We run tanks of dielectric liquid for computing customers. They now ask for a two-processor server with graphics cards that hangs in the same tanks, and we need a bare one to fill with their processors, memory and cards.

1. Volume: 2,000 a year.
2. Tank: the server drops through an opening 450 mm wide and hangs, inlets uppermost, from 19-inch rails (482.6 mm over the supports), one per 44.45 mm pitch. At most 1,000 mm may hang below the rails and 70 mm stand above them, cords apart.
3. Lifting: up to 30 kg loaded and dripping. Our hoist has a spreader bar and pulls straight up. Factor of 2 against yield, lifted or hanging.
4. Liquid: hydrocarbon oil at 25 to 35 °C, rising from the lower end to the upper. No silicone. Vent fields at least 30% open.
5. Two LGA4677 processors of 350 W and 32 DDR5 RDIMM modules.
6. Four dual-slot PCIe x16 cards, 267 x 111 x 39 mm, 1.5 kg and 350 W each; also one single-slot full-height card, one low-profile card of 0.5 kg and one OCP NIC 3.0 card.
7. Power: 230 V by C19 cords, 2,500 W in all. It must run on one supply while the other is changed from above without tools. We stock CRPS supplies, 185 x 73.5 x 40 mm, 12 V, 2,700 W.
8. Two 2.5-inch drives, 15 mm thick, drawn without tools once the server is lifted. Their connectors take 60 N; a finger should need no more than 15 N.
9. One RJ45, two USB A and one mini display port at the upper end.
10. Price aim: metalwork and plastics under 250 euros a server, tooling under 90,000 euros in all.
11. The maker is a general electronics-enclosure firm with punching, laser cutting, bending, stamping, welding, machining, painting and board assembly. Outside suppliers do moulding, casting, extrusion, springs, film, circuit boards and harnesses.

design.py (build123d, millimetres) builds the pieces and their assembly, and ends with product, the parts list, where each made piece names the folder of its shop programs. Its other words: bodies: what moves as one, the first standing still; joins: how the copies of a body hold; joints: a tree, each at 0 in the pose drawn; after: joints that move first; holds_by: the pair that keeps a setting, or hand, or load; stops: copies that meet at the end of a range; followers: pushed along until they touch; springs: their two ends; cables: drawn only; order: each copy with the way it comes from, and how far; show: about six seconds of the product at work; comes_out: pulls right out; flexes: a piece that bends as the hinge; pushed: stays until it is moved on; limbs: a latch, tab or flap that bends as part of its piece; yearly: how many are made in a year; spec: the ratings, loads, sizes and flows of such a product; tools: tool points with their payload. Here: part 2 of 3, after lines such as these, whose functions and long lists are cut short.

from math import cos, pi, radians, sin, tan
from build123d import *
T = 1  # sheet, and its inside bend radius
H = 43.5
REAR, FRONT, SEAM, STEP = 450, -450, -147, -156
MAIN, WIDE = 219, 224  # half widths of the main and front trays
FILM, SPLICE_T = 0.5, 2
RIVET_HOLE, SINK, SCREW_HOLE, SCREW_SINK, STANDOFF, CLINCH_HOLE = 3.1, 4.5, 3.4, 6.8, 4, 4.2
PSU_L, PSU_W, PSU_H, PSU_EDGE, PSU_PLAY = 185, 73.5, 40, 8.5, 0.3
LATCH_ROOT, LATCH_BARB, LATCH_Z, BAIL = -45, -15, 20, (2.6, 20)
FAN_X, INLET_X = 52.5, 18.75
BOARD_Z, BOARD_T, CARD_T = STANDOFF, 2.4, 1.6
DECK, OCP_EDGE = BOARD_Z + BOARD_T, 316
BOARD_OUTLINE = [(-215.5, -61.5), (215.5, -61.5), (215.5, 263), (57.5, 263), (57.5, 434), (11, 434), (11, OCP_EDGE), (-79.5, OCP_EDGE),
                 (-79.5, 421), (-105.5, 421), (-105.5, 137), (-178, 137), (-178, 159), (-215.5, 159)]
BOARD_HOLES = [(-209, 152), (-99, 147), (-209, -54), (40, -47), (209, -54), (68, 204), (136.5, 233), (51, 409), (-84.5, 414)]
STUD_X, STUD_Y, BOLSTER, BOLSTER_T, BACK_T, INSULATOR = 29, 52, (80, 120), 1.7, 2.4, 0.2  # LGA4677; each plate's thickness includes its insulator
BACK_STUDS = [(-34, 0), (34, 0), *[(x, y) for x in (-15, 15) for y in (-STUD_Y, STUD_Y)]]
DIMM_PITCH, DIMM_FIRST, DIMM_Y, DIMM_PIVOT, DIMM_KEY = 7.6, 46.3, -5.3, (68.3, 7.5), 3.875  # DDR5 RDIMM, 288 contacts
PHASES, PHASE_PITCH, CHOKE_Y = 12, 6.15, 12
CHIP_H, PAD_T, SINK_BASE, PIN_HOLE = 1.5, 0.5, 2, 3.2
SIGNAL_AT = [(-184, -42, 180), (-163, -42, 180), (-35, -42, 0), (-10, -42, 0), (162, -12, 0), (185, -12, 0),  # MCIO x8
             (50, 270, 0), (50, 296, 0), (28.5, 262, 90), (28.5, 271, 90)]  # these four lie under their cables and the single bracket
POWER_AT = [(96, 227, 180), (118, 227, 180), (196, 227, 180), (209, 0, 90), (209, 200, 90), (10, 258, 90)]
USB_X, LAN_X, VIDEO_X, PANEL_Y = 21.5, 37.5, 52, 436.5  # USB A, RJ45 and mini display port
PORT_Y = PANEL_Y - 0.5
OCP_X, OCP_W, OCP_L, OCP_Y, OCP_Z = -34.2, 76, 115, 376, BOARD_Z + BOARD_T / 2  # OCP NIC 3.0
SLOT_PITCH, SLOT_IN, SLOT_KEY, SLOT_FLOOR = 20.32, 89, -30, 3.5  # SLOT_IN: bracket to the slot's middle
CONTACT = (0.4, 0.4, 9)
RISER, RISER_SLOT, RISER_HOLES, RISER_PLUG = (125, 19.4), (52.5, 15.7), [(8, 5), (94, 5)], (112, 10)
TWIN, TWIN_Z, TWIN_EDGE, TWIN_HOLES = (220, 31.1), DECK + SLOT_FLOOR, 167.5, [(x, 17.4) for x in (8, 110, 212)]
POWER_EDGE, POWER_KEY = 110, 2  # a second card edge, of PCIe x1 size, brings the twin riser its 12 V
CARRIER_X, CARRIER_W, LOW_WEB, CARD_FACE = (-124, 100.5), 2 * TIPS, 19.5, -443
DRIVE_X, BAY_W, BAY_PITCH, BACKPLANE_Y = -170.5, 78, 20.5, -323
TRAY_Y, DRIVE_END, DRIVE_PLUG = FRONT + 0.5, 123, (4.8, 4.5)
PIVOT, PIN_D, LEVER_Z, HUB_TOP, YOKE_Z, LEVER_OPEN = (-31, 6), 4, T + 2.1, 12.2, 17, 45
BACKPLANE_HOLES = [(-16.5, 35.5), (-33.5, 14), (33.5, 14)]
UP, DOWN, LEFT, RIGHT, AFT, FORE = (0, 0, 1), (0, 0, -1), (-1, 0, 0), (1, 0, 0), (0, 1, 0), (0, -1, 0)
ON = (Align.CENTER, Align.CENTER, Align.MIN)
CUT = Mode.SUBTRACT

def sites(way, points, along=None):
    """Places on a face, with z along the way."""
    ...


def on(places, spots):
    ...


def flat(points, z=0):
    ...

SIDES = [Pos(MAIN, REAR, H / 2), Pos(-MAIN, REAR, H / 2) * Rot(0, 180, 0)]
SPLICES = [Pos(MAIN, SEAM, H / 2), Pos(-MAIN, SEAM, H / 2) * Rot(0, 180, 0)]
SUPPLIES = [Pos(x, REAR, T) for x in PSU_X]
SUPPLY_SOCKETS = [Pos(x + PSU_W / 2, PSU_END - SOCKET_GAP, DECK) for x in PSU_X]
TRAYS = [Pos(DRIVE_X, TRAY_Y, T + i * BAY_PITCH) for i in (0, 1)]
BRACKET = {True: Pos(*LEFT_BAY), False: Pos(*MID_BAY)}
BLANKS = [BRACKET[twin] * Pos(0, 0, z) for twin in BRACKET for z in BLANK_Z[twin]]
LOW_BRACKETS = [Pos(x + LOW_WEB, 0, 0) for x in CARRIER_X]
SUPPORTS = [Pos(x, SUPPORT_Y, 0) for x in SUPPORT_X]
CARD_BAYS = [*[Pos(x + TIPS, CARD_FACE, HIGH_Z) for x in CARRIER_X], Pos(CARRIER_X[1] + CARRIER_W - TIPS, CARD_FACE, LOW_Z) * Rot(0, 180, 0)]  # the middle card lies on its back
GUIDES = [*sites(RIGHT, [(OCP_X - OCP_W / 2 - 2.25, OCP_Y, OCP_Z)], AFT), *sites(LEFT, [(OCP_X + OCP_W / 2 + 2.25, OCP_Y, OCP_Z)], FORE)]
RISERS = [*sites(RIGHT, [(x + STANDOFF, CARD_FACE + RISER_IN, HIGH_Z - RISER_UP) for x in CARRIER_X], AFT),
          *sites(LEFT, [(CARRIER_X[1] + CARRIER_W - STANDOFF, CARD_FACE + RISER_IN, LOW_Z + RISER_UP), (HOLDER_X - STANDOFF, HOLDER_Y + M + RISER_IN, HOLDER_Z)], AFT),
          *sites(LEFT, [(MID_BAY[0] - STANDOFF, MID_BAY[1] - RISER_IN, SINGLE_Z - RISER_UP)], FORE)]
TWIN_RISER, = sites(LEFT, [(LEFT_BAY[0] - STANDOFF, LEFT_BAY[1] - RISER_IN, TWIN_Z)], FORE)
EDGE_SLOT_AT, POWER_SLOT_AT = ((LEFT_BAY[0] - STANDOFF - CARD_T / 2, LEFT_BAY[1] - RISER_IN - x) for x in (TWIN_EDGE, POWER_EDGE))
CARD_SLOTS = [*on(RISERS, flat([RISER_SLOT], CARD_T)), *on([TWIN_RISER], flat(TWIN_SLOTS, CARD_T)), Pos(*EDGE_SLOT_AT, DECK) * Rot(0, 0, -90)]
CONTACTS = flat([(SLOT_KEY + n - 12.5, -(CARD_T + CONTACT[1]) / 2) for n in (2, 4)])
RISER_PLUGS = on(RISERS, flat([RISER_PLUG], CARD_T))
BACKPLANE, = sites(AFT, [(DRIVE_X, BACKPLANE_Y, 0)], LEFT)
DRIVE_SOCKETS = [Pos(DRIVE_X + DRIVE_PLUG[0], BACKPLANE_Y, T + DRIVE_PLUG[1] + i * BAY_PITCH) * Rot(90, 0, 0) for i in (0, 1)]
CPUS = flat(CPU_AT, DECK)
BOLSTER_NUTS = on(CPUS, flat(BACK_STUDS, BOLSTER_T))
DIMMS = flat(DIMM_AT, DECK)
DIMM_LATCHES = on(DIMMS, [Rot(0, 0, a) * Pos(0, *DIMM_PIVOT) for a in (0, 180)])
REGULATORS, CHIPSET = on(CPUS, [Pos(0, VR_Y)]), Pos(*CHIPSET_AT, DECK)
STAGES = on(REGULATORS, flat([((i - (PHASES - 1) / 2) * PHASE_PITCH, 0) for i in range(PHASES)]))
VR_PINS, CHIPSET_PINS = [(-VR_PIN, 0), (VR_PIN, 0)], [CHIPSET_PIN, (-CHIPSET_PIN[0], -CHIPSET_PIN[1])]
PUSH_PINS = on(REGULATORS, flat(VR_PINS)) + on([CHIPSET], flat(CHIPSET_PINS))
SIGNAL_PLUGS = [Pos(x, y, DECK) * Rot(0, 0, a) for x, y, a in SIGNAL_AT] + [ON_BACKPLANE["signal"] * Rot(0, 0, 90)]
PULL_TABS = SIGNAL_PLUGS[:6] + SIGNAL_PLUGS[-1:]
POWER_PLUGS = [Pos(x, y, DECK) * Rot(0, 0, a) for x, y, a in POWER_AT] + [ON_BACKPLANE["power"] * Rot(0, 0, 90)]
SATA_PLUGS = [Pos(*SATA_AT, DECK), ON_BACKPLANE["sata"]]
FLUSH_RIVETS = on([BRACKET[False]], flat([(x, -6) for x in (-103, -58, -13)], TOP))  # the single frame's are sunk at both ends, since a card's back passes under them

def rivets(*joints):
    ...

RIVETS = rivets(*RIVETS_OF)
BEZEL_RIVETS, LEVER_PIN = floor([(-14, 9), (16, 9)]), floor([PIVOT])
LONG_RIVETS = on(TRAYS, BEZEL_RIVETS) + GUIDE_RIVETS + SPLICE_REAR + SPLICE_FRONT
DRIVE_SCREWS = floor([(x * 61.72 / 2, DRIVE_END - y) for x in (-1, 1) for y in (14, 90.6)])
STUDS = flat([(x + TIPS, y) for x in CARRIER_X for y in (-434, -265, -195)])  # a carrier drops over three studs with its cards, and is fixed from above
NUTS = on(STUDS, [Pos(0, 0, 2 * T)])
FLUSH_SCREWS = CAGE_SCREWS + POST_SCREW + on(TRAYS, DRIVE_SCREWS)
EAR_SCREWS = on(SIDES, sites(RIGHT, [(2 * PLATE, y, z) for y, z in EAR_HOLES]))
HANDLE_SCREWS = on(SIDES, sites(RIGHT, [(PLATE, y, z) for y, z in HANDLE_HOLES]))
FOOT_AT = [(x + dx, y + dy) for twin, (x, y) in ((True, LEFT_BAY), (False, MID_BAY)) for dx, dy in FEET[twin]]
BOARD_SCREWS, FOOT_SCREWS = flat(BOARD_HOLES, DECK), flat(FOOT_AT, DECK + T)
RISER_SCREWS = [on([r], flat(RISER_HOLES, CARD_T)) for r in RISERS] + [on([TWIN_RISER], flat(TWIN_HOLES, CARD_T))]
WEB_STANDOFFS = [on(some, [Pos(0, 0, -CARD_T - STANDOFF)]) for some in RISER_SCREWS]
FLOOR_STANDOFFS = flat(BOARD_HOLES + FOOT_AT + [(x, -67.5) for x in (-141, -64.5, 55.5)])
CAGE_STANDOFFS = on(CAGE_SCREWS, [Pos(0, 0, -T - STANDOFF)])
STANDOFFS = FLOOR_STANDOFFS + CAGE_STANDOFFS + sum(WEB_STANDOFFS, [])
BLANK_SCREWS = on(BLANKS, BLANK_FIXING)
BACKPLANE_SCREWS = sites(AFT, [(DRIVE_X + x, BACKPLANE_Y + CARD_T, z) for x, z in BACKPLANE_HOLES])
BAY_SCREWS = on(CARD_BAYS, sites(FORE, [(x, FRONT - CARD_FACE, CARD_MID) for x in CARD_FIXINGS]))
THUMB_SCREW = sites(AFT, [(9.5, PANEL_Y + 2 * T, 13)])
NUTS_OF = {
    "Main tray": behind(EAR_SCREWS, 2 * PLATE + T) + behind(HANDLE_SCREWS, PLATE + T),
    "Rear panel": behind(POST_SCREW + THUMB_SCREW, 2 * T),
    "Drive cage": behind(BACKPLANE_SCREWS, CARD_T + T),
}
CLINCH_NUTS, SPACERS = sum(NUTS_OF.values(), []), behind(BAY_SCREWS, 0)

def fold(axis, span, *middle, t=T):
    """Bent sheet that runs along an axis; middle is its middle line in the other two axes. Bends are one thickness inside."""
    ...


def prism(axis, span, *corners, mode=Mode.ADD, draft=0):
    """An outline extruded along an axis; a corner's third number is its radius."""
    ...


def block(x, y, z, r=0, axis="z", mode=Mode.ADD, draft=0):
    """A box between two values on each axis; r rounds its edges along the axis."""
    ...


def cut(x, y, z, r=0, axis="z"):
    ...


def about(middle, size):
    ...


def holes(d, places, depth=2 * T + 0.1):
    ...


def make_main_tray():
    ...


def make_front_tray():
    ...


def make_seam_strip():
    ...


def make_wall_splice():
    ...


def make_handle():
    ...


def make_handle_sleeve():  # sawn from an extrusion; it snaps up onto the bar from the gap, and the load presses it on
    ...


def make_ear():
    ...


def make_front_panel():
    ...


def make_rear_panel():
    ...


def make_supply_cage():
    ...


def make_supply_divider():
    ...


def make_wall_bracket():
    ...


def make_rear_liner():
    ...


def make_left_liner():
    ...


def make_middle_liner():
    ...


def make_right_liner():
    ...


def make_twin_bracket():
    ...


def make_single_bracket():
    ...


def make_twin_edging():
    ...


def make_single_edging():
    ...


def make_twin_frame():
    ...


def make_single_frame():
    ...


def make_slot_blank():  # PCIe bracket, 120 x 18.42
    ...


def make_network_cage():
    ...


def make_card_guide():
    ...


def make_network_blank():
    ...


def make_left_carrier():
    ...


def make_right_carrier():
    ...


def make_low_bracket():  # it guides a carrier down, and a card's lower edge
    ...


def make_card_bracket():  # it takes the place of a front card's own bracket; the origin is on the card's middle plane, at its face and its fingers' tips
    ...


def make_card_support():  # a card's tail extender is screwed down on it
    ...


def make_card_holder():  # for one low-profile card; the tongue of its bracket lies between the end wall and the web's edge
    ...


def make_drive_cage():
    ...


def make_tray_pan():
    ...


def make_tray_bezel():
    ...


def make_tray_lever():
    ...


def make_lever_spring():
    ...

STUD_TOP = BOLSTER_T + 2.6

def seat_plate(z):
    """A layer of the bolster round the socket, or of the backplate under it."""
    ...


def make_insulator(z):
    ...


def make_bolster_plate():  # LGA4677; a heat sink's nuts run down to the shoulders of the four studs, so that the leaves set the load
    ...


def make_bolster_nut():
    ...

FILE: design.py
def make_backplate():  # LGA4677
    with BuildPart() as plate:
        seat_plate((-BOARD_T - BACK_T, -BOARD_T - INSULATOR))
        with Locations(*flat(BACK_STUDS, -BOARD_T - BACK_T)):
            Cylinder(1.5, BACK_T + BOARD_T + STUD_TOP, align=ON)
    return plate.part


CAP_SIZE, CAP_Z, HOOK_W, HOOK_Y, HOOK_Z = (71, 114), 10, 16, 41.1, 2.4
HOOK_RAMP = [(0, HOOK_Z + 0.05), (-0.6, HOOK_Z - 0.55)]  # at 45 degrees, so that a pull lets it go

def make_socket_cap():
    wall = 1.5
    roof = (CAP_Z, CAP_Z + wall)
    with BuildPart() as cap:
        block(about(0, CAP_SIZE[0]), about(0, CAP_SIZE[1]), roof, r=4, draft=1)
        block(about(0, 59), about(0, 46), (CAP_Z + wall, CAP_Z + wall + 0.4), r=1, draft=10)
        for i in (-1, 1):
            for y in (-25, 25):
                block(about(i * 34.6, wall), about(y, 40), (BOLSTER_T, CAP_Z))  # skirt
            block(about(0, 34), about(i * 46.5, wall), (CAP_Z + wall, CAP_Z + 7), draft=1)  # finger grip
            cut(about(0, HOOK_W + 3), (i * (HOOK_Y - 2), i * (HOOK_Y + 0.1)), roof)
            cut((i * 12, i * 30), (42.5, 44.5), roof)  # slits: straight at the rear, arched at the front
            prism("z", roof, *[(i * x, y) for x, y in ((12, -43), (18, -44), (22.5, -51), (24, -50), (19, -42), (12, -41))][::i], mode=CUT)
            prism("x", about(0, HOOK_W), *[(i * (HOOK_Y + y), z) for y, z in ((0.1, CAP_Z), *HOOK_RAMP, (-0.6, HOOK_Z - 0.8), (0.1, 0.4), (1.25, 0.4), (1.35, CAP_Z))][::i])  # hook
            for y, r in ((STUD_Y, 2.8), (36.5, 1.8)):  # pips
                with Locations((0, i * y, CAP_Z + wall)):
                    Cone(r, r - 0.5, 0.5, align=ON)
            holes(7.5, flat([(-STUD_X, i * STUD_Y), (STUD_X, i * STUD_Y)], CAP_Z))
    return cap.part


SINK_Z = (CHIP_H + PAD_T, CHIP_H + PAD_T + SINK_BASE)
VR_SIZE, VR_END, VR_FINS = (98, 11), 5, (22, 3.7, 1.7, 6)  # fins: count, pitch, thickness, height
PCH_SIZE, PCH_LENGTH, PCH_EAR, PCH_FINS = 31, 46, 8, (11, 3, 1, 7)


def fins(count, pitch, fin, height):
    """The comb of a sink's section, from right to left."""
    return [(((count - 1) / 2 - i) * pitch + dx, SINK_Z[1] + dz) for i in range(count) for dx, dz in ((fin / 2, 0), (fin / 2, height), (-fin / 2, height), (-fin / 2, 0))]


PCH_SECTION = [(-PCH_SIZE / 2, SINK_Z[0]), (PCH_SIZE / 2, SINK_Z[0]), *fins(*PCH_FINS)[1:-1]]


def make_regulator_sink():
    (l, w), (count, pitch, fin, height) = VR_SIZE, VR_FINS
    with BuildPart() as sink:
        block(about(0, l), about(0, w), SINK_Z, r=VR_END)
        with Locations((0, 0, SINK_Z[1])), GridLocations(pitch, 0, count, 1):
            Box(fin, w, height, align=ON)
        holes(PIN_HOLE, flat(VR_PINS), H)
    return sink.part


def make_chipset_sink():
    a, b = PCH_SIZE / 2, PCH_LENGTH / 2
    with BuildPart() as sink:
        prism("y", about(0, PCH_SIZE), *PCH_SECTION)
        half = [(-a, b, 3.5), (PCH_EAR - a, b, 3.5), (PCH_EAR - a, a, 2.5), (a, a)]
        prism("z", SINK_Z, *half, *[(-x, -y, *r) for x, y, *r in half])
        holes(PIN_HOLE, flat(CHIPSET_PINS), H)
    return sink.part


# Boards. The underside lies at z = 0.
def drilled(points, d=SCREW_HOLE):
    return [(*tuple(p)[:2], d) for p in points]


MAIN_HOLES = drilled(BOARD_HOLES + FOOT_AT + [p.position for p in BOLSTER_NUTS]) + drilled([p.position for p in PUSH_PINS], PIN_HOLE)
BACKPLANE_DRILLED = drilled([(-x, z) for x, z in BACKPLANE_HOLES], 3.8)
RISER_OUTLINE = [(0, 0), (RISER[0], 0), RISER, (0, RISER[1])]
FINGERS = [(x + a, x + b) for x, half, key in ((POWER_EDGE, 10.15, POWER_KEY), (TWIN_EDGE, 42.15, SLOT_KEY)) for a, b in ((-half, key - 0.95), (key + 0.95, half))]  # PCIe x1 and x16 card edges
TWIN_OUTLINE = [(0, 3.1), (97, 3.1), (97, 8.3), *[p for a, b in FINGERS for p in ((a, 8.3), (a, 0), (b, 0), (b, 8.3))], (TWIN[0], 8.3), TWIN, (0, TWIN[1])]
BACKPLANE_OUTLINE = [(-29, 1.2), (19, 1.2), (19, 9), (40.5, 9), (40.5, 21.5), (22, 21.5), (22, 41.5), (-29, 41.5), (-29, 20), (-40.5, 20), (-40.5, 9), (-29, 9)]  # its open corners let the liquid out


def make_board(outline, t, bores):
    with BuildPart() as board:
        prism("z", (0, t), *outline)
        for d in {d for *_, d in bores}:
            holes(d, [Pos(x, y) for x, y, size in bores if size == d], t)
    return board.part


def make_main_board():
    return make_board(BOARD_OUTLINE, BOARD_T, MAIN_HOLES)


def make_cabled_riser():
    return make_board(RISER_OUTLINE, CARD_T, drilled(RISER_HOLES))


def make_twin_riser():
    return make_board(TWIN_OUTLINE, CARD_T, drilled(TWIN_HOLES))


def make_backplane():
    return make_board(BACKPLANE_OUTLINE, CARD_T, BACKPLANE_DRILLED)


# Bought units
def make_supply():  # CRPS; the origin is the lower left corner of its outer face
    with BuildPart() as case:
        block((0, PSU_W), (-PSU_L, 0), (0, PSU_H))
        chamfer(case.faces().sort_by(Axis.Y)[0].edges().filter_by(Axis.X), 0.5)
        cut(about(FAN_X, 40), (-28, 0), (0, PSU_H))
        cut(about(INLET_X, 24.5), (-22, 0), about(PSU_H / 2, 32))
        cut((0, 5), (LATCH_ROOT, 0), about(LATCH_Z, 19))
        block((FAN_X - 21.5, PSU_W), (0, 1), (0, PSU_H))  # grille
        for x in range(-14, 15, 7):
            cut(about(FAN_X + x, 5.5), (0, 1), (7, 33))
        with Locations(*sites(AFT, [(FAN_X + x, 1, 36) for x in (-16, 16)])):
            Cone(2.7, 2, 2, align=ON)
        for i in (-1, 1):  # lugs and stops of the handle
            block((FAN_X + i * 16.55, FAN_X + i * 19), (1, 7), about(BAIL[1], 7))
            block((FAN_X + i * 13.5, FAN_X + i * 19), (5, 7), (BAIL[1] + 1.55, BAIL[1] + 3.5))
    return case.part


def make_supply_contacts():  # CRPS card edge, 2 x 25
    with BuildPart() as edge:
        prism("x", about(PSU_W / 2, 63), *[(-PSU_L - y, PSU_EDGE + z) for y, z in ((0, 0), (0, 1.57), (9.7, 1.57), (11, 1.05), (11, 0.52), (9.7, 0))])
    return edge.part


def make_supply_fan():
    with BuildPart() as fan:
        block(about(FAN_X, 40), (-28, 0), (0, PSU_H))
        with Locations(*sites(FORE, [(FAN_X, 0, PSU_H / 2)])):
            Cylinder(18.5, 6, align=ON, mode=CUT)
            Cylinder(10, 6, align=ON)
        for x in (-12.5, 12.5):
            for y in (-5.5, -14.5):
                cut(about(FAN_X + x, 3), about(y, 3.5), (PSU_H - 1, PSU_H))
    return fan.part


def make_supply_inlet():  # IEC 60320 C20
    with BuildPart() as inlet:
        block(about(INLET_X, 24.5), (-22, 1.5), about(PSU_H / 2, 32))
        cut(about(INLET_X, 21), (-18.5, 1.5), about(PSU_H / 2, 29), r=3, axis="y")
        for x, z, tip in ((-4, -6.5, -6), (-4, 6.5, -6), (4, 0, -3)):
            block(about(INLET_X + x, 2), (-19, tip), about(PSU_H / 2 + z, 6))
    return inlet.part


def make_supply_latch():  # a leaf with a pressed barb
    with BuildPart() as latch:
        prism("z", about(LATCH_Z, 16), (0.1, LATCH_ROOT), (0.7, LATCH_ROOT), (0.7, 1.5), (4, 1.5), (4, 2.1), (0.1, 2.1))
        barb = [(0.1, LATCH_BARB - 9), (0.7, LATCH_BARB - 9), (-0.8, LATCH_BARB), (-1.4, LATCH_BARB)]
        cut((0, T), (LATCH_BARB - 9, LATCH_BARB + 0.5), about(LATCH_Z, 10.4))
        prism("z", about(LATCH_Z, 10), *barb)
    return latch.part


def make_supply_tab():
    with BuildPart() as tab:
        block((1.9, 5.4), (2.1, 27.5), about(LATCH_Z + 2, 20), r=2, axis="x")
    return tab.part


def make_supply_handle():  # folded down
    y, z = BAIL
    with BuildPart() as handle:
        fold("y", about(y, 3), (FAN_X - 15, z), (FAN_X - 15, 2.5), (FAN_X + 15, 2.5), (FAN_X + 15, z), t=3)
        with Locations(*sites(RIGHT, [(FAN_X + x, y, z) for x in (-15, 15)])):
            Cylinder(1.5, 3)
    return handle.part

def make_supply_socket():  # CRPS, 2 x 25
    z = T + PSU_EDGE + 0.785 - DECK
    with BuildPart() as socket:
        block(about(0, 70), (-25, 0), (0, 9.5))
        prism("x", about(0, 64.5), (0, z - 2.4), (0, z + 2.4), (-2, z + 0.95), (-11.5, z + 0.95), (-11.5, z - 0.95), (-2, z - 0.95), mode=CUT)
        prism("z", about(z, 4.8), (-34, 0), (-32.25, -2), (32.25, -2), (34, 0), mode=CUT)
        for x in range(-10, 31, 8):
            cut(about(x, 4), (-15, -13), (8.5, 9.5))
    return socket.part


def make_cpu_socket():  # LGA4677, for a package of 56.5 x 77.5
    with BuildPart() as socket:
        block(about(0, 60.5), about(0, 2 * HOOK_Y - 2.2), (0, HOOK_Z))
        block(about(0, 60.5), about(0, 2 * HOOK_Y - 0.2), (HOOK_Z, 5.5))
        cut(about(0, 56.7), about(0, 77.7), (4, 5.5))
    return socket.part


def make_dimm_slot():  # DDR5 RDIMM, 133.35 long
    with BuildPart() as slot:
        prism("x", about(0, 6.3), (-71, 0), (71, 0), (71, 5), (65.4, 5), (65.4, 15), (62, 15), (62, 5), (-62, 5), (-62, 15), (-65.4, 15), (-65.4, 5), (-71, 5))
        for y in ((-66.8, DIMM_KEY - 0.7), (DIMM_KEY + 0.7, 66.8)):
            cut(about(0, 1.5), y, (2, 15))
    return slot.part


def make_dimm_latch():  # the origin is its pivot
    with BuildPart() as latch:
        prism("x", about(0, 6.3), (-2.5, -2.5, 2.4), (2.5, -2.5, 2.4), (2.5, 9), (3.6, 11), (3.6, 13.5), (-3.4, 13.5), (-3.4, 8), (-2.5, 8))
        cut(about(0, 1.5), (-4, -1.5), (0, 11))
    return latch.part

def make_card_slot(length=89, key=SLOT_KEY):  # PCIe x16, or x1
    end = length / 2 - 2.15
    with BuildPart() as slot:
        block(about(0, length), about(0, 7.4), (0, 11))
        for x in ((-end, key - 0.85), (key + 0.85, end)):
            prism("x", x, (-0.9, SLOT_FLOOR), (0.9, SLOT_FLOOR), (0.9, 10), (1.7, 11), (-1.7, 11), (-0.9, 10), mode=CUT)
        with Locations(*CONTACTS):
            Box(*CONTACT, align=ON, mode=CUT)
        with Locations((0, 0, 6.5)), GridLocations(4, 7.4, int(end / 2), 2):  # core holes in its sides
            Box(1, 0.8, 1, mode=CUT)
    return slot.part


def make_network_socket():  # OCP NIC 3.0, astride the board's edge
    edge = PANEL_Y - OCP_L
    with BuildPart() as socket:
        block(about(OCP_X, 68), (OCP_EDGE - 4, edge + 6.5), (2.2, 9.5))
        cut(about(OCP_X, 68), (OCP_EDGE - 4, OCP_EDGE), (BOARD_Z, DECK))
        cut(about(OCP_X, 65), (edge, edge + 6.5), about(OCP_Z, 1.8))
    return socket.part


def make_drive_socket():  # SFF-8639
    with BuildPart() as socket:
        block(about(0, 42), about(0, 4.6), (0, 8.2))
        chamfer(socket.faces().sort_by(Axis.Z)[-1].edges(), 1.2)
    return socket.part


def make_drive():  # 2.5 inch
    with BuildPart() as drive:
        block(about(0, 69.85), (DRIVE_END - 100.45, DRIVE_END), (T, T + 15))
        cut(about(DRIVE_PLUG[0], 42.6), (BACKPLANE_Y - TRAY_Y - 8.2, DRIVE_END), about(DRIVE_PLUG[1], 5.2))
        holes(3, DRIVE_SCREWS, 5)
    return drive.part


def make_port(w, h, depth, *mouths):
    """A shielded jack; the origin is the middle of its face's lower edge. A mouth is (width, from z, to z, from depth, to depth)."""
    with BuildPart() as port:
        block(about(0, w), (-depth, 0), (0, h))
        for width, low, high, near, far in mouths:
            cut(about(0, width), (-far, -near), (low, high))
    return port.part


def make_plug(w, l, h):
    """A header with its latched plug in it."""
    with BuildPart() as plug:
        block(about(0, w), about(0, l), (0, h / 2))
        block(about(0, w - 1.6), about(0, l - 1.6), (h / 2, h), r=0.8)
    return plug.part


def make_pull_tab():
    with BuildPart() as tab:
        prism("y", about(0, 12), (2.7, 9), (3.3, 9), (3.3, 17), (5, 21), (14, 22), (14, 22.6), (4.5, 21.6), (2.7, 17.2))
    return tab.part


def make_card_plug():  # 12VHPWR; it lies on the liner, with its wires toward +y
    with BuildPart() as plug:
        block(about(0, 19), (-10, 0), (0, 8))
        for i in range(6):
            block(about(3 * i - 7.5, 2.4), (-17, -10), (1, 7))
        block(about(0, 4), (-15, -2), (8, 10))
    return plug.part


def make_lead_plug():  # a mated pair that lies on the floor
    with BuildPart() as plug:
        block(about(0, 9), (-11, 2), (0, 7))
        block(about(0, 7), (2, 11), (0, 6))
        block(about(0, 3), (-4, 8), (6, 9))
    return plug.part


def make_slab(l, w, t, z=0):
    with BuildPart() as slab:
        block(about(0, l), about(0, w), (z, z + t))
    return slab.part


def make_turned(*profile):
    with BuildPart() as piece:
        with BuildSketch(Plane.XZ):
            Polygon(*profile, align=None)
        revolve(axis=Axis.Z)
    return piece.part


def make_rivet(grip):  # countersunk, semi-tubular, as set
    return make_turned((0, 0), (0, 0.5 - grip), (1, 0.2 - grip), (1.2, -0.8 - grip), (2, -0.8 - grip), (2.3, -0.4 - grip), (2.3, -grip), (1.5, -grip), (1.5, -0.75), (SINK / 2, 0))


def make_flush_rivet():  # its tail is upset into a second countersink
    return make_turned((0, 0), (0, -2 * T), (SINK / 2, -2 * T), (1.5, 0.75 - 2 * T), (1.5, -0.75), (SINK / 2, 0))


def make_lever_rivet():  # it is set against its own shoulder, so that the yoke is not squeezed
    r, head = PIN_D / 2, -YOKE_Z - T
    return make_turned((0, -0.6), (0, head - 0.9), (2.2, head - 0.9), (3, head - 0.4), (3, head), (r, head), (r, -T), (1.5, -T), (1.5, -0.75), (SINK / 2, 0), (1.2, 0))


def make_screw(length, *head):
    with BuildPart() as screw:
        add(make_turned((0, -length), (1.15, -length), (1.5, 0.35 - length), *head, (0, head[-1][1])))
        top = head[-1][1]
        for x, y in ((2.8, 0.6), (0.6, 2.8)):
            cut(about(0, x), about(0, y), (top - 0.9, top))
    return screw.part


def make_pan_screw(length):
    return make_screw(length, (1.5, 0), (2.8, 0), (2.8, 1.1), (2.4, 1.9), (1.6, 2.4))


def make_sunk_screw(length, head):
    return make_screw(length, (1.5, 1.5 - head / 2), (head / 2, 0))


def make_thumb_screw():  # its neck runs in the ferrule's lip, which its thread can't pass
    return make_screw(4, (1.5, -0.5), (1.1, -0.5), (1.1, 4.5), (3.5, 4.5), (3.5, 11))


def make_ferrule():
    return make_turned((1.6, -0.9), (2.1, -0.9), (2.1, 0), (3, 0), (3, 4.5), (1.2, 4.5), (1.2, 3), (1.6, 3))


def make_push_pin():
    z = SINK_Z[1]
    return make_turned((0, -4.8), (1, -4.8), (2, -2.9), (2, -BOARD_T), (1.5, -BOARD_T), (1.5, z), (2.4, z), (2.4, z + 4.5), (2.9, z + 4.5), (2.9, z + 6), (0, z + 6))


def make_nut():
    with BuildPart() as nut:
        with BuildSketch():
            RegularPolygon(2.75, 6, major_radius=False)
            Circle(1.5, mode=CUT)
        extrude(amount=2.4)
    return nut.part


# Harness. Each loom is (colours of its wires, their diameter, points on its way)
def top_of(place, z):
    return [tuple((place * Pos(0, 0, z + rise)).position) for rise in (0, 5)]


def end_of(place, *point):
    return [tuple((place * Pos(*[c + rise * (c > 0) * (i < 2) for i, c in enumerate(point)])).position) for rise in (8, 0)]


POWER_H, SIGNAL_H, SATA_H = 17, 14, 12
CARD_PLUGS = [Pos(x, y, T + FILM) * Rot(0, 0, a) for x, y, a in ((-205, 211, 180), (4, -241, 0), (-12, -224, -30), (204, -176, -10))]
LEAD_PLUGS = [Pos(x, y, T) * Rot(0, 0, a) for x, y, a in ((-28, -110, -25), (15, -123, 35), (45, -122, -20))]
TO_LEAD, FROM_LEAD = [end_of(p, 0, 11, 3.5) for p in LEAD_PLUGS], [end_of(p * Rot(0, 0, 180), 0, 11, 5)[::-1] for p in LEAD_PLUGS]
GPU, LEADS = ("yellow", "black") * 3, ("orange", "yellow", "red", "black")
POWER, SIGNAL = [top_of(p, POWER_H) for p in POWER_PLUGS], [top_of(p, SIGNAL_H) for p in SIGNAL_PLUGS]
TO_CARD, TO_RISER = [end_of(p, 0, 0.01, 4.6) for p in CARD_PLUGS], [end_of(p, 11, 0, 4.5) for p in RISER_PLUGS]
CROSS = [(46, 208, 34), (3, 180, 31), (-35, 162, 30), (-83, 158, 30), (-126, 150, 30), (-181, 153, 28)]
SPINE = [(5, 170, 35), (4, 69, 35), (6, 13, 35), (14, -36, 34), (25, -65, 32)]
FLAT_X, FLAT_Y = MAIN - T - 1.8, (182, 168, 10, -12)  # between the last memory slot and the right wall, wires lie one above the other
BACKPLANE_FEED, LOW_FEED = (top_of(POWER_PLUGS[4] * Pos(x, 0), POWER_H) for x in (-4.2, 4.2))  # each has half of this header
LOOMS = [
    (GPU, 2.9, [*POWER[0], (76, 222, 34), *CROSS, (-205, 169, 20), *TO_CARD[0]]),
    (GPU, 2.9, [*POWER[2], (180, 224, 36), (159, 220, 36), (106, 208, 31), (62, 213, 33), (30, 200, 36), *SPINE, (33, -95, 30), (35, -160, 28), (25, -195, 20), *TO_CARD[1]]),
    (GPU, 2.9, [*POWER[1], (100, 218, 36), *[(x, y - 4, z - 7) for x, y, z in CROSS], (-208, 138, 30), (-211, 105, 33), (-211, 34, 33), (-200, -30, 36), (-182, -69, 22),
                (-149, -98, 14), (-100, -101, 20), (-56, -117, 22), (-18, -150, 24), (3, -177, 20), (-1, -203, 12), *TO_CARD[2]]),
    (GPU, 2.9, [*POWER[3], (208, -18, 33), (207, -52, 26), (207, -100, 22), (209, -148, 16), *TO_CARD[3]]),
    (GPU[:4], 2.9, [*BACKPLANE_FEED, (212, 188, 28), *[(FLAT_X, y, 16) for y in FLAT_Y], (213, -40, 15), (208, -100, 12), (198, -138, 10), (163, -150, 8), (119, -150, 8), (53, -141, 8), (-13, -143, 8),
                    (-57, -146, 8), (-90, -119, 9), (-110, -110, 10), (-121, -135, 12), (-127, -180, 12), (-127, -270, 12), (-131, -290, 12), (-142, -292, 12), *POWER[6][::-1]]),
    *[((colour, "black"), 2.4, [*POWER[5], *[(x + 3 * i - 3, y, z - 5) for x, y, z in [(3, 251, 36), (-7, 238, 36), (-10, 212, 36), *SPINE]], *way, *TO_LEAD[i]]) for i, (colour, way) in enumerate(
        (("red", [(8, -80, 18)]), ("red", [(12, -84, 18), (4, -98, 8)]), ("orange", [(38, -82, 20), (48, -98, 10)])))],
    (LEADS, 2.4, [*FROM_LEAD[2], (22, -153, 16), (-3, -152, 18), (-55, -135, 14), (-78, -136, 20), (-97, -146, 31), (-111, -180, 36), (-112, -250, 36), *TO_RISER[0]]),
    (LEADS, 2.4, [*FROM_LEAD[1], (45, -138, 16), (66, -138, 18), (87, -144, 24), (107, -180, 36), (107, -250, 36), *TO_RISER[1]]),
    (LEADS[1::2], 2.4, [*FROM_LEAD[0], (-20, -141, 12), (45, -143, 14), (66, -144, 14), (92, -144, 12), (108, -156, 11), (110, -185, 13), (110, -250, 13), *TO_RISER[2]]),
    (LEADS, 2.4, [*POWER[5], (20, 256, 35), *TO_RISER[4]]),
    (LEADS, 2.4, [*LOW_FEED, (212, 196, 36), *[(FLAT_X, y, 28) for y in FLAT_Y], (214, -40, 22), (213, -100, 17), (201, -136, 16), (163, -150, 15), (119, -150, 15), (66, -151, 13),
                  (22, -157, 12), (-3, -158, 14), (-40, -138, 16), (-72, -126, 16), (-105, -98, 12), (-131, -92, 24), *TO_RISER[3]]),
    (("dark grey",), 7, [*SIGNAL[2], (-39, -56, 30), (-47, -76, 30), (-72, -111, 30), (-108, -149, 30), (-118, -192, 30), (-117, -250, 32), *TO_RISER[0]]),
    (("dark grey",), 7, [*SIGNAL[3], (-24, -50, 32), (-44, -76, 24), (-70, -114, 24), (-104, -151, 24), (-111, -192, 25), (-112, -250, 28), *TO_RISER[0]]),
    (("dark grey",), 7, [*SIGNAL[4], (150, -28, 32), (133, -65, 28), (106, -101, 26), (105, -149, 26), (109, -190, 18), (110, -250, 13), *TO_RISER[2]]),
    (("dark grey",), 7, [*SIGNAL[5], (170, -24, 33), (149, -52, 28), (122, -106, 28), (113, -160, 26), (112, -250, 20), *TO_RISER[2]]),
    (("white",) * 5, 2.6, [*SIGNAL[6], (55, 260, 29), (66, 254, 30), (84, 249, 32)]),
    (("white",) * 5, 2.6, [*SIGNAL[7], (51, 285, 34), (54, 268, 35), (64, 258, 34), (84, 249, 32)]),
    (("dark grey",), 7, [(84, 249, 32), (101, 221, 38), (100, 197, 37), (74, 185, 24), (30, 186, 22), (7, 178, 22), (5, 150, 22), (5, -20, 22), (30, -65, 22), (74, -118, 20), (100, -148, 30),
                         (112, -180, 32), (113, -250, 32), *TO_RISER[1]]),
    *[(("dark grey",), 5, [*way, TO_RISER[4][1]]) for way in ([*SIGNAL[8], (31, 268, 33)], SIGNAL[9])],
    (("light grey",) * 3, 3.4, [*SIGNAL[1], (-174, -50, 35), (-190, -65, 36), (-206, -116, 36), (-213, -202, 36), (-216, -266, 36), (-205, -292, 34), (-182, -284, 33), (-168, -290, 28), *SIGNAL[-1][::-1]]),
    (("dark grey",), 6, [*SIGNAL[0], (-190, -58, 29), (-192, -90, 24), (-171, -99, 22), (-146, -97, 24), *TO_RISER[3]]),
    (("light blue",) * 4, 2, [*top_of(SATA_PLUGS[0], SATA_H), (-65, 208, 24), (-70, 180, 24), (-100, 164, 26), (-176, 165, 24), (-209, 154, 20), (-213, 120, 16), (-213, -60, 16), (-213, -140, 16),
                              (-216, -200, 16), (-216, -285, 16), (-200, -296, 18), *top_of(SATA_PLUGS[1], SATA_H)[::-1]]),
]
TIES = [Pos(*at) * Rot(0, 0, a) for at, a in [*[(SPINE[i], a) for i, a in ((0, 0), (1, 0), (2, 4), (4, 20))], (CROSS[4], 95), (CROSS[0], 115), ((33, -95, 30), 5),
                                             ((-113, -236, 34), 0), ((110, -236, 34), 180)]]


def wires(colours, d, points):
    """The wires of one loom, laid round its middle line with a slow twist."""
    points = [Vector(p) for p in points]
    ways = [(b - a).normalized() for a, b in zip(points[:1] + points, points[1:] + points[-1:])]
    spread = d / 2 / sin(pi / len(colours)) if len(colours) > 1 else 0
    for k, colour in enumerate(colours):
        side, through = Vector(1, 0.1, 0.1), []
        for i, (p, way) in enumerate(zip(points, ways)):
            side, turn = (side - way * side.dot(way)).normalized(), 2 * pi * k / len(colours) + radians(20 * i)
            aside = Vector(UP) * d * (k - (len(colours) - 1) / 2) if p.X == FLAT_X else (side * cos(turn) + way.cross(side) * sin(turn)) * spread
            through.append(["chassis", list(p + aside), list(way)])
        yield {"d": d, "finish": f"{colour} plastic", "through": through}


def cable_tie(place, r=6):
    turns = [place * Rot(0, a, 0) * Pos(0, 0, r) for a in range(0, 361, 90)]
    return {"d": 2, "finish": "white plastic", "through": [["chassis", list(p.position), list(p.x_axis.direction)] for p in turns]}


PORTS = [Pos(x, PORT_Y, DECK) for x in (USB_X, LAN_X, VIDEO_X)]
M3X4, M3X5 = BLANK_SCREWS + BACKPLANE_SCREWS, sum(RISER_SCREWS, [])

if __name__ == "__main__":
    def each(places, piece):
        return [place * piece for place in places]

    assembly = Compound(children=[
        Location() * make_main_tray(),  # Main tray-1
        Location() * make_front_tray(),  # Front tray-1
        Location() * make_seam_strip(),  # Seam strip-1
        *each(SPLICES, make_wall_splice()),  # Wall splice
        *each(SIDES, make_handle()),  # Handle
        *each(SIDES, make_handle_sleeve()),  # Handle sleeve
        *each(SIDES, make_ear()),  # Ear
        Location() * make_front_panel(),  # Front panel-1
        Location() * make_rear_panel(),  # Rear panel-1
        Location() * make_supply_cage(),  # Supply cage-1
        Location() * make_supply_divider(),  # Supply divider-1
        Location() * make_wall_bracket(),  # Wall bracket-1
        Location() * make_rear_liner(),  # Rear liner-1
        Location() * make_left_liner(),  # Left liner-1
        Location() * make_middle_liner(),  # Middle liner-1
        Location() * make_right_liner(),  # Right liner-1
        BRACKET[True] * make_twin_bracket(),  # Twin bracket-1
        BRACKET[True] * make_twin_frame(),  # Twin frame-1
        BRACKET[True] * make_twin_edging(),  # Twin edging-1
        BRACKET[False] * make_single_bracket(),  # Single bracket-1
        BRACKET[False] * make_single_frame(),  # Single frame-1
        BRACKET[False] * make_single_edging(),  # Single edging-1
        *each(BLANKS, make_slot_blank()),  # Slot blank
        Location() * make_network_cage(),  # Network cage-1
        *each(GUIDES, make_card_guide()),  # Card guide
        Location() * make_network_blank(),  # Network blank-1
        Location() * make_left_carrier(),  # Left carrier-1
        Location() * make_right_carrier(),  # Right carrier-1
        *each(LOW_BRACKETS, make_low_bracket()),  # Low bracket
        *each(CARD_BAYS, make_card_bracket()),  # Card bracket
        *each(SUPPORTS, make_card_support()),  # Card support
        Location() * make_card_holder(),  # Card holder-1
        Location() * make_drive_cage(),  # Drive cage-1
        *each(TRAYS, make_tray_pan()),  # Tray pan
        *each(TRAYS, make_tray_bezel()),  # Tray bezel
        *each(TRAYS, make_tray_lever()),  # Tray lever
        *each(TRAYS, make_lever_spring()),  # Lever spring
        *each(TRAYS, make_drive()),  # Drive
        Pos(0, 0, BOARD_Z) * make_main_board(),  # Main board-1
        *each(RISERS, make_cabled_riser()),  # Cabled riser
        TWIN_RISER * make_twin_riser(),  # Twin riser-1
        BACKPLANE * make_backplane(),  # Backplane-1
        *each(CPUS, make_cpu_socket()),  # Processor socket
        *each(CPUS, make_bolster_plate()),  # Bolster plate
        *each(BOLSTER_NUTS, make_bolster_nut()),  # Bolster nut
        *each(CPUS, make_insulator(0)),  # Bolster film
        *each(CPUS, make_backplate()),  # Backplate
        *each(CPUS, make_insulator(-BOARD_T - INSULATOR)),  # Backplate film
        *each(CPUS, make_socket_cap()),  # Socket cap
        *each(on(STAGES, [Pos(0, (CHOKE_Y + 1) / 2)]), make_slab(5.2, CHOKE_Y + 9, CHIP_H)),  # Power stage
        *each(on(STAGES, [Pos(0, CHOKE_Y)]), make_slab(5.2, 10, 6.5, CHIP_H)),  # Choke
        *each(REGULATORS, make_slab(76, 7, PAD_T, CHIP_H)),  # Regulator pad
        *each(REGULATORS, make_regulator_sink()),  # Regulator sink

        CHIPSET * make_slab(23, 23, SINK_Z[0]),  # Chipset-1
        CHIPSET * make_chipset_sink(),  # Chipset sink-1
        *each(PUSH_PINS, make_push_pin()),  # Push pin
        *each(DIMMS[::2], make_dimm_slot()),  # Black memory slot
        *each(DIMMS[1::2], make_dimm_slot()),  # Blue memory slot
        *each(DIMM_LATCHES, make_dimm_latch()),  # Memory latch
        *each(CARD_SLOTS, make_card_slot()),  # Card slot
        Pos(*POWER_SLOT_AT, DECK) * Rot(0, 0, -90) * make_card_slot(25, POWER_KEY),  # Power slot-1
        *each(on(CARD_SLOTS[-1:], CONTACTS), make_slab(*CONTACT)),  # Slot contact
        *each(SUPPLY_SOCKETS, make_supply_socket()),  # Supply socket
        Location() * make_network_socket(),  # Network socket-1
        *each(DRIVE_SOCKETS, make_drive_socket()),  # Drive socket

        PORTS[0] * make_port(14.5, 14, 17.5, (12.5, 1, 6.1, 0, 9), (12.5, 8, 13.1, 0, 9)),  # USB port-1
        PORTS[1] * make_port(16, 13.5, 21, (11.9, 1.8, 8.6, 0, 11), (6.3, 8.6, 10.2, 0, 11), (4.06, 10.2, 11.8, 0, 11), (6.3, 10.2, 11.8, 2.4, 11)),  # LAN jack-1
        PORTS[2] * make_port(8.6, 6.6, 20, (7.5, 1, 5.6, 0, 7)),  # Video port-1
        *each(SIGNAL_PLUGS, make_plug(7, 24, SIGNAL_H)),  # Signal plug
        *each(PULL_TABS, make_pull_tab()),  # Pull tab
        *each(POWER_PLUGS, make_plug(18, 10, POWER_H)),  # Power plug
        *each(SATA_PLUGS, make_plug(14, 18, SATA_H)),  # SATA plug
        *each(RISER_PLUGS, make_plug(22, 15, 9)),  # Riser plug
        *each(CARD_PLUGS, make_card_plug()),  # Card plug
        *each(LEAD_PLUGS, make_lead_plug()),  # Lead plug
        *each(SUPPLIES, make_supply()),  # Supply
        *each(SUPPLIES, make_supply_contacts()),  # Supply contacts
        *each(SUPPLIES, make_supply_fan()),  # Supply fan
        *each(SUPPLIES, make_supply_inlet()),  # Supply inlet
        *each(SUPPLIES, make_supply_latch()),  # Supply latch
        *each(SUPPLIES, make_supply_tab()),  # Supply tab
        *each(SUPPLIES, make_supply_handle()),  # Supply handle
        *each(RIVETS, make_rivet(2 * T)),  # Rivet
        *each(LONG_RIVETS, make_rivet(T + 2)),  # Long rivet
        *each(FLUSH_RIVETS, make_flush_rivet()),  # Flush rivet
        *each(on(TRAYS, LEVER_PIN), make_lever_rivet()),  # Lever rivet
        *each(STANDOFFS, make_turned((1.5, 0), (2.1, 0), (2.1, STANDOFF), (1.5, STANDOFF))),  # Standoff
        *each(CLINCH_NUTS, make_turned((1.5, -0.9), (2.1, -0.9), (2.1, 0), (3.15, 0), (3.15, 1.5), (1.5, 1.5))),  # Clinch nut
        *each(SPACERS, make_turned((1.6, 0), (2.1, 0), (2.1, CARD_FACE - T - FRONT), (1.6, CARD_FACE - T - FRONT))),  # Spacer
        *each(STUDS, make_turned((0, 0), (1.5, 0), (1.5, 7.6), (1.15, 8), (0, 8))),  # Stud
        *each(NUTS, make_nut()),  # Nut
        *each(M3X4, make_pan_screw(4)),  # Short screw
        *each(M3X5, make_pan_screw(5)),  # Riser screw
        *each(BOARD_SCREWS, make_pan_screw(6)),  # Board screw
        *each(BAY_SCREWS, make_pan_screw(8)),  # Bracket screw
        *each(FOOT_SCREWS, make_screw(6.8, (1.5, 0), (3.5, 0), (3.5, 0.5), (2.8, 0.5), (2.8, 2.3), (2.4, 3.1), (1.6, 3.6))),  # Foot screw
        *each(FLUSH_SCREWS, make_sunk_screw(4, SINK)),  # Flush screw
        *each(HANDLE_SCREWS, make_sunk_screw(6, 6.72)),  # Handle screw
        *each(EAR_SCREWS, make_sunk_screw(8, 6.72)),  # Ear screw
        *each(THUMB_SCREW, make_thumb_screw()),  # Thumb screw
        *each(THUMB_SCREW, make_ferrule()),  # Ferrule
    ])


def made(material, finish, *names):
    return {n: {"folder": n.lower().replace(" ", "_"), "material": material, "finish": finish} for n in names}


def bought(what, finish, material, grams, **more):
    return {"bought": what, "finish": finish, "material": material, "grams": grams, **more}


def thread(male, start, end):
    return {"male": male, "d": 3, "pitch": 0.5, "from": start, "to": end}


def named(name, places, some=None):
    """The names of the copies that stand at some of a piece's places."""
    return [f"{name}-{i}" for i, p in enumerate(places, 1) if some is None or p in some]


def put(names, way=UP, travel=60, **more):
    return {"put": [names] if isinstance(names, str) else names, "from": list(way), "travel": travel, **more}


def drive_in(name, places, some=None, out=1, travel=12):
    """Steps that put fasteners in along their axes, one step a direction."""
    way = lambda p: tuple(out * round(c) for c in p.z_axis.direction)
    some = places if some is None else some
    return [put(named(name, places, [p for p in some if way(p) == w]), w, travel) for w in dict.fromkeys(map(way, some))]


def group(name, first, *steps):
    return {"group": name, "steps": [{"put": [first]}, *steps]}


def riveted(*joints):
    return drive_in("Rivet", RIVETS, rivets(*joints))


def clinched(some):
    return drive_in("Standoff", STANDOFFS, some, out=-1)


def with_nuts(piece, *steps):
    """A group that begins with a piece and its clinch nuts."""
    return group(piece.lower(), f"{piece}-1", *drive_in("Clinch nut", CLINCH_NUTS, NUTS_OF[piece], travel=4), *steps)


def riser_steps(i, way):
    return [group(f"riser {i + 1}", f"Cabled riser-{i + 1}", put([f"Card slot-{i + 1}", f"Riser plug-{i + 1}"], way)),
            put(f"@riser {i + 1}", way, 40), *drive_in("Riser screw", M3X5, RISER_SCREWS[i])]


def bracket_steps(twin):
    kind, blanks = ("Twin", slice(0, 2)) if twin else ("Single", slice(2, 3))
    return [f"{kind} bracket-1", *clinched(WEB_STANDOFFS[4 + twin]), put(f"{kind} edging-1", DOWN), put(f"{kind} frame-1", DOWN), *(riveted("twin frame") if twin else drive_in("Flush rivet", FLUSH_RIVETS)),
            put(named("Slot blank", BLANKS)[blanks], LEFT, 130), *drive_in("Short screw", M3X4, BLANK_SCREWS[blanks])]


DRIVE_THREADS = [thread(False, list(s.position + (0, 0, T)), list(s.position + (0, 0, 5))) for s in DRIVE_SCREWS]
SUPPLY, MEMORY, MCIO = "CRPS power supply 185 x 73.5 x 40, 230 V to 12 V, 2700 W, fused", "DDR5 DIMM socket, 288 contacts, with latches", "MCIO x8 header with its cable's plug"
PCIE, PHASE = "PCIe x16 slot, 164 contacts", "single-phase power module with 150 nH choke, 12 V in, 2 W loss"
BOLSTER_KIT, BACK_KIT = "LGA4677 bolster plate with insulator, load springs, guide posts and captive nuts", "LGA4677 backplate, hardened steel 2.2, with insulator and six M3 studs"
CAPTIVE = "captive thumb screw M3 in its press-in ferrule"
MEMORY_SLOTS = [f"{c} memory slot-{i}" for i in range(1, 17) for c in ("Black", "Blue")]
ON_MAIN = [*named("Processor socket", CPUS), *named("Power stage", STAGES), "Chipset-1", *MEMORY_SLOTS, "Card slot-8", "Power slot-1", *named("Supply socket", SUPPLIES), "USB port-1",
           "LAN jack-1", "Video port-1", *named("Signal plug", SIGNAL_AT), *named("Power plug", POWER_AT), "SATA plug-1"]
STANDOFF_HOSTS = [("Main tray-1", FLOOR_STANDOFFS), ("Supply cage-1", CAGE_STANDOFFS),
                  *zip(("Left carrier-1", "Right carrier-1", "Right carrier-1", "Card holder-1", "Single bracket-1", "Twin bracket-1"), WEB_STANDOFFS)]
BACKPLANE_HEADERS = [f"Signal plug-{len(SIGNAL_PLUGS)}", "Power plug-7", "SATA plug-2"]
TWO, THUMB_TURNS = (1, 2), 7 * 360

product = {
    "name": "1U dual-socket GPU server for immersion cooling",
    "yearly": 2000,
    "pieces": {
        **made("galvanised steel DX51D", "zinc steel", "Main tray", "Front tray", "Seam strip", "Wall splice", "Front panel", "Rear panel", "Supply cage", "Supply divider",
               "Wall bracket", "Twin bracket", "Twin frame", "Single bracket", "Single frame", "Slot blank", "Network cage", "Network blank", "Left carrier", "Right carrier",
               "Low bracket", "Card bracket", "Card support", "Card holder", "Drive cage", "Tray pan"),
        **made("structural steel S355", "zinc steel", "Handle"),
        **made("mild steel S235", "zinc steel", "Ear"),
        **made("PC V0", "#3c3a3c plastic", "Rear liner", "Left liner", "Middle liner", "Right liner", "Twin edging", "Single edging"),
        **made("PA6 V0", "black plastic", "Card guide", "Handle sleeve"),
        **made("PA6-GF30 V0", "black plastic", "Tray bezel", "Tray lever"),
        **made("stainless spring steel 301", "stainless steel", "Lever spring"),
        **made("aluminium 6063-T6", "aluminium", "Regulator sink", "Chipset sink"),
        **made("FR4", "#2c5a88 paint", "Main board", "Cabled riser", "Twin riser", "Backplane"),  # the colour is that of the solder mask
        "Drive": bought("2.5 inch solid-state drive, 15 mm, 12 V 14 W", "aluminium", "aluminium", 150, threads=DRIVE_THREADS),
        "Processor socket": bought("LGA4677 socket", "black plastic", "LCP", 35),
        "Backplate": bought(BACK_KIT, "zinc steel", "steel", 165, threads=[thread(True, [x, y, 0], [x, y, STUD_TOP]) for x, y in BACK_STUDS]),
        "Backplate film": bought(BACK_KIT, "black plastic", "PC V0", 2.3),
        "Bolster film": bought(BOLSTER_KIT, "black plastic", "PC V0", 1),
        "Bolster plate": bought(BOLSTER_KIT, "stainless steel", "stainless steel 304", 95),
        "Bolster nut": bought(BOLSTER_KIT, "stainless steel", "stainless steel 304", 0.6, threads=[thread(False, [0, 0, 0], [0, 0, 3.2])]),
        "Socket cap": bought("LGA4677 dust cap", "#3c3a3c plastic", "PC V0", 20),
        "Power stage": bought(PHASE, "black plastic", "epoxy", 0.4),
        "Choke": bought(PHASE, "white plastic", "ferrite", 1.7),
        "Regulator pad": bought("silicone-free thermal pad for oil, 76 x 7 x 0.5", "grey rubber", "rubber FKM", 1),
        "Chipset": bought("chipset BGA 23 x 23, 11 W", "black plastic", "epoxy", 3),
        "Push pin": bought("push pin 3 mm with spring", "black plastic", "PA6", 0.4, flexible=True),
        "Black memory slot": bought(MEMORY, "#26262a plastic", "LCP", 8),
        "Blue memory slot": bought(MEMORY, "#0b58b0 plastic", "LCP", 8),
        "Memory latch": bought(MEMORY, "white plastic", "PA6", 0.5),
        "Card slot": bought(PCIE, "#e4dccd plastic", "LCP", 9),
        "Slot contact": bought(PCIE, "gold", "phosphor bronze", 0.013),
        "Power slot": bought("PCIe x1 slot, 36 contacts", "black plastic", "LCP", 3),
        "Supply socket": bought("CRPS card edge socket, 2 x 25", "#4c4c50 plastic", "LCP", 25),
        "Network socket": bought("OCP NIC 3.0 straddle socket, 168 contacts", "#56565c plastic", "LCP", 8),
        "Drive socket": bought("SFF-8639 drive connector", "black plastic", "LCP", 3),
        "USB port": bought("twin USB 3.2 A socket", "nickel", "brass", 5),
        "LAN jack": bought("shielded RJ45 jack with magnetics", "nickel", "brass", 6),
        "Video port": bought("mini display port socket", "nickel", "brass", 2),
        "Signal plug": bought(MCIO, "black plastic", "LCP", 4),
        "Pull tab": bought(MCIO, "#8fc0f0 plastic", "PET", 0.1),
        "Power plug": bought("power header 2 x 4, 12 V 36 A, with its cable's plug", "black plastic", "PA6", 6),
        "SATA plug": bought("SlimSAS x4 header with its cable's plug", "#d8d4c8 plastic", "LCP", 3),
        "Riser plug": bought("riser header, 16 lanes and power, with its cable's plug", "black plastic", "LCP", 5),
        "Card plug": bought("12VHPWR cable plug", "black plastic", "PA6", 4),
        "Lead plug": bought("in-line power plug and socket, 3 mm pitch", "black plastic", "PA6", 2),
        "Supply": bought(SUPPLY, "zinc steel", "steel", 950),
        "Supply contacts": bought(SUPPLY, "gold", "copper", 3),
        "Supply fan": bought(SUPPLY, "#3a383a plastic", "PBT", 45),
        "Supply inlet": bought(SUPPLY, "black plastic", "PA6", 15),
        "Supply latch": bought(SUPPLY, "stainless steel", "stainless spring steel 301", 4, flexible=True),
        "Supply tab": bought(SUPPLY, "#e0562e plastic", "PC", 2),
        "Supply handle": bought(SUPPLY, "black paint", "steel", 5),
        "Rivet": bought("countersunk semi-tubular rivet 3 x 4, as set", "zinc steel", "steel", 0.2, set=True),
        "Long rivet": bought("countersunk semi-tubular rivet 3 x 5, as set", "zinc steel", "steel", 0.25, set=True),
        "Flush rivet": bought("countersunk solid rivet 3 x 3, as set flush at both ends", "zinc steel", "steel", 0.15, set=True),
        "Lever rivet": bought("semi-tubular shoulder rivet 4 x 17, tail 3, as set", "zinc steel", "steel", 1.9, set=True),
        "Standoff": {"bought": "STANDOFF M3x4"},
        "Clinch nut": {"bought": "CLINCH M3"},
        "Spacer": bought("self-clinching spacer 3.2 x 6, without thread", "zinc steel", "steel", 0.3),
        "Stud": {"bought": "STUD M3x8"},
        "Nut": {"bought": "ISO4032 M3"},
        "Short screw": {"bought": "ISO7045 M3x4"},
        "Riser screw": {"bought": "ISO7045 M3x5"},
        "Board screw": {"bought": "ISO7045 M3x6"},
        "Bracket screw": {"bought": "ISO7045 M3x8"},
        "Foot screw": bought("pan head screw M3 x 8 with captive spring and plain washers", "zinc steel", "steel", 1, threads=[thread(True, [0, 0, 0], [0, 0, -6.8])]),
        "Flush screw": bought("undercut flat head screw M3 x 4", "zinc steel", "steel", 0.25, threads=[thread(True, [0, 0, -0.75], [0, 0, -4])]),
        "Handle screw": {"bought": "ISO10642 M3x6", "finish": "zinc steel"},
        "Ear screw": {"bought": "ISO10642 M3x8", "finish": "zinc steel"},
        "Thumb screw": bought(CAPTIVE, "#2f8fdc plastic", "steel", 2, threads=[thread(True, [0, 0, -0.5], [0, 0, -4])]),
        "Ferrule": bought(CAPTIVE, "zinc steel", "steel", 0.8),
    },
    "bodies": {
        "chassis": ["Main tray-1"],
        **{f"supply {i}": [f"Supply-{i}", f"Supply contacts-{i}", f"Supply fan-{i}", f"Supply inlet-{i}"] for i in TWO},
        **{f"latch {i}": [f"Supply latch-{i}", f"Supply tab-{i}"] for i in TWO},
        **{f"handle {i}": [f"Supply handle-{i}"] for i in TWO},
        **{f"tray {i}": [f"Tray pan-{i}", f"Tray bezel-{i}", f"Drive-{i}", f"Lever rivet-{i}", f"Lever spring-{i}", f"Long rivet-{2 * i - 1}", f"Long rivet-{2 * i}",
                         *named("Flush screw", FLUSH_SCREWS, on([TRAYS[i - 1]], DRIVE_SCREWS))] for i in TWO},
        **{f"lever {i}": [f"Tray lever-{i}"] for i in TWO},
        "network blank": ["Network blank-1", "Ferrule-1"], "thumb screw": ["Thumb screw-1"],
        **{f"memory latch {i}": [name] for i, name in enumerate(named("Memory latch", DIMM_LATCHES), 1)},
    },
    "joins": [
        *[[n, host, "press"] for host, some in STANDOFF_HOSTS for n in named("Standoff", STANDOFFS, some)],
        *[[n, f"{host}-1", "press"] for host, some in NUTS_OF.items() for n in named("Clinch nut", CLINCH_NUTS, some)],
        *[[n, "Front tray-1", "press"] for n in named("Stud", STUDS)],
        *[[n, "Front panel-1", "press"] for n in named("Spacer", SPACERS)],
        ["Ferrule-1", "Network blank-1", "press"],
        *[[n, "Main board-1", "solder"] for n in ON_MAIN + ["Network socket-1"]],
        *[[f"{n}-{i}", f"Cabled riser-{i}", "solder"] for n in ("Card slot", "Riser plug") for i in range(1, 6)],
        *[[f"Card slot-{i}", "Twin riser-1", "solder"] for i in (6, 7)],
        *[[n, "Backplane-1", "solder"] for n in named("Drive socket", TRAYS) + BACKPLANE_HEADERS],
        ["Rear liner-1", "Main tray-1", "glue"],
        *[[f"{n} liner-1", "Front tray-1", "glue"] for n in ("Left", "Middle", "Right")],
        *[[f"{n} edging-1", f"{n} bracket-1", "glue"] for n in ("Twin", "Single")],
        *[[f"Regulator pad-{i}", f"Regulator sink-{i}", "glue"] for i in TWO],
        *[[f"Socket cap-{i}", f"Processor socket-{i}", "snap"] for i in TWO],
        *[[n, "Main board-1", "snap"] for n in named("Push pin", PUSH_PINS)],
        *[[f"Handle sleeve-{i}", f"Handle-{i}", "snap"] for i in TWO],
    ],
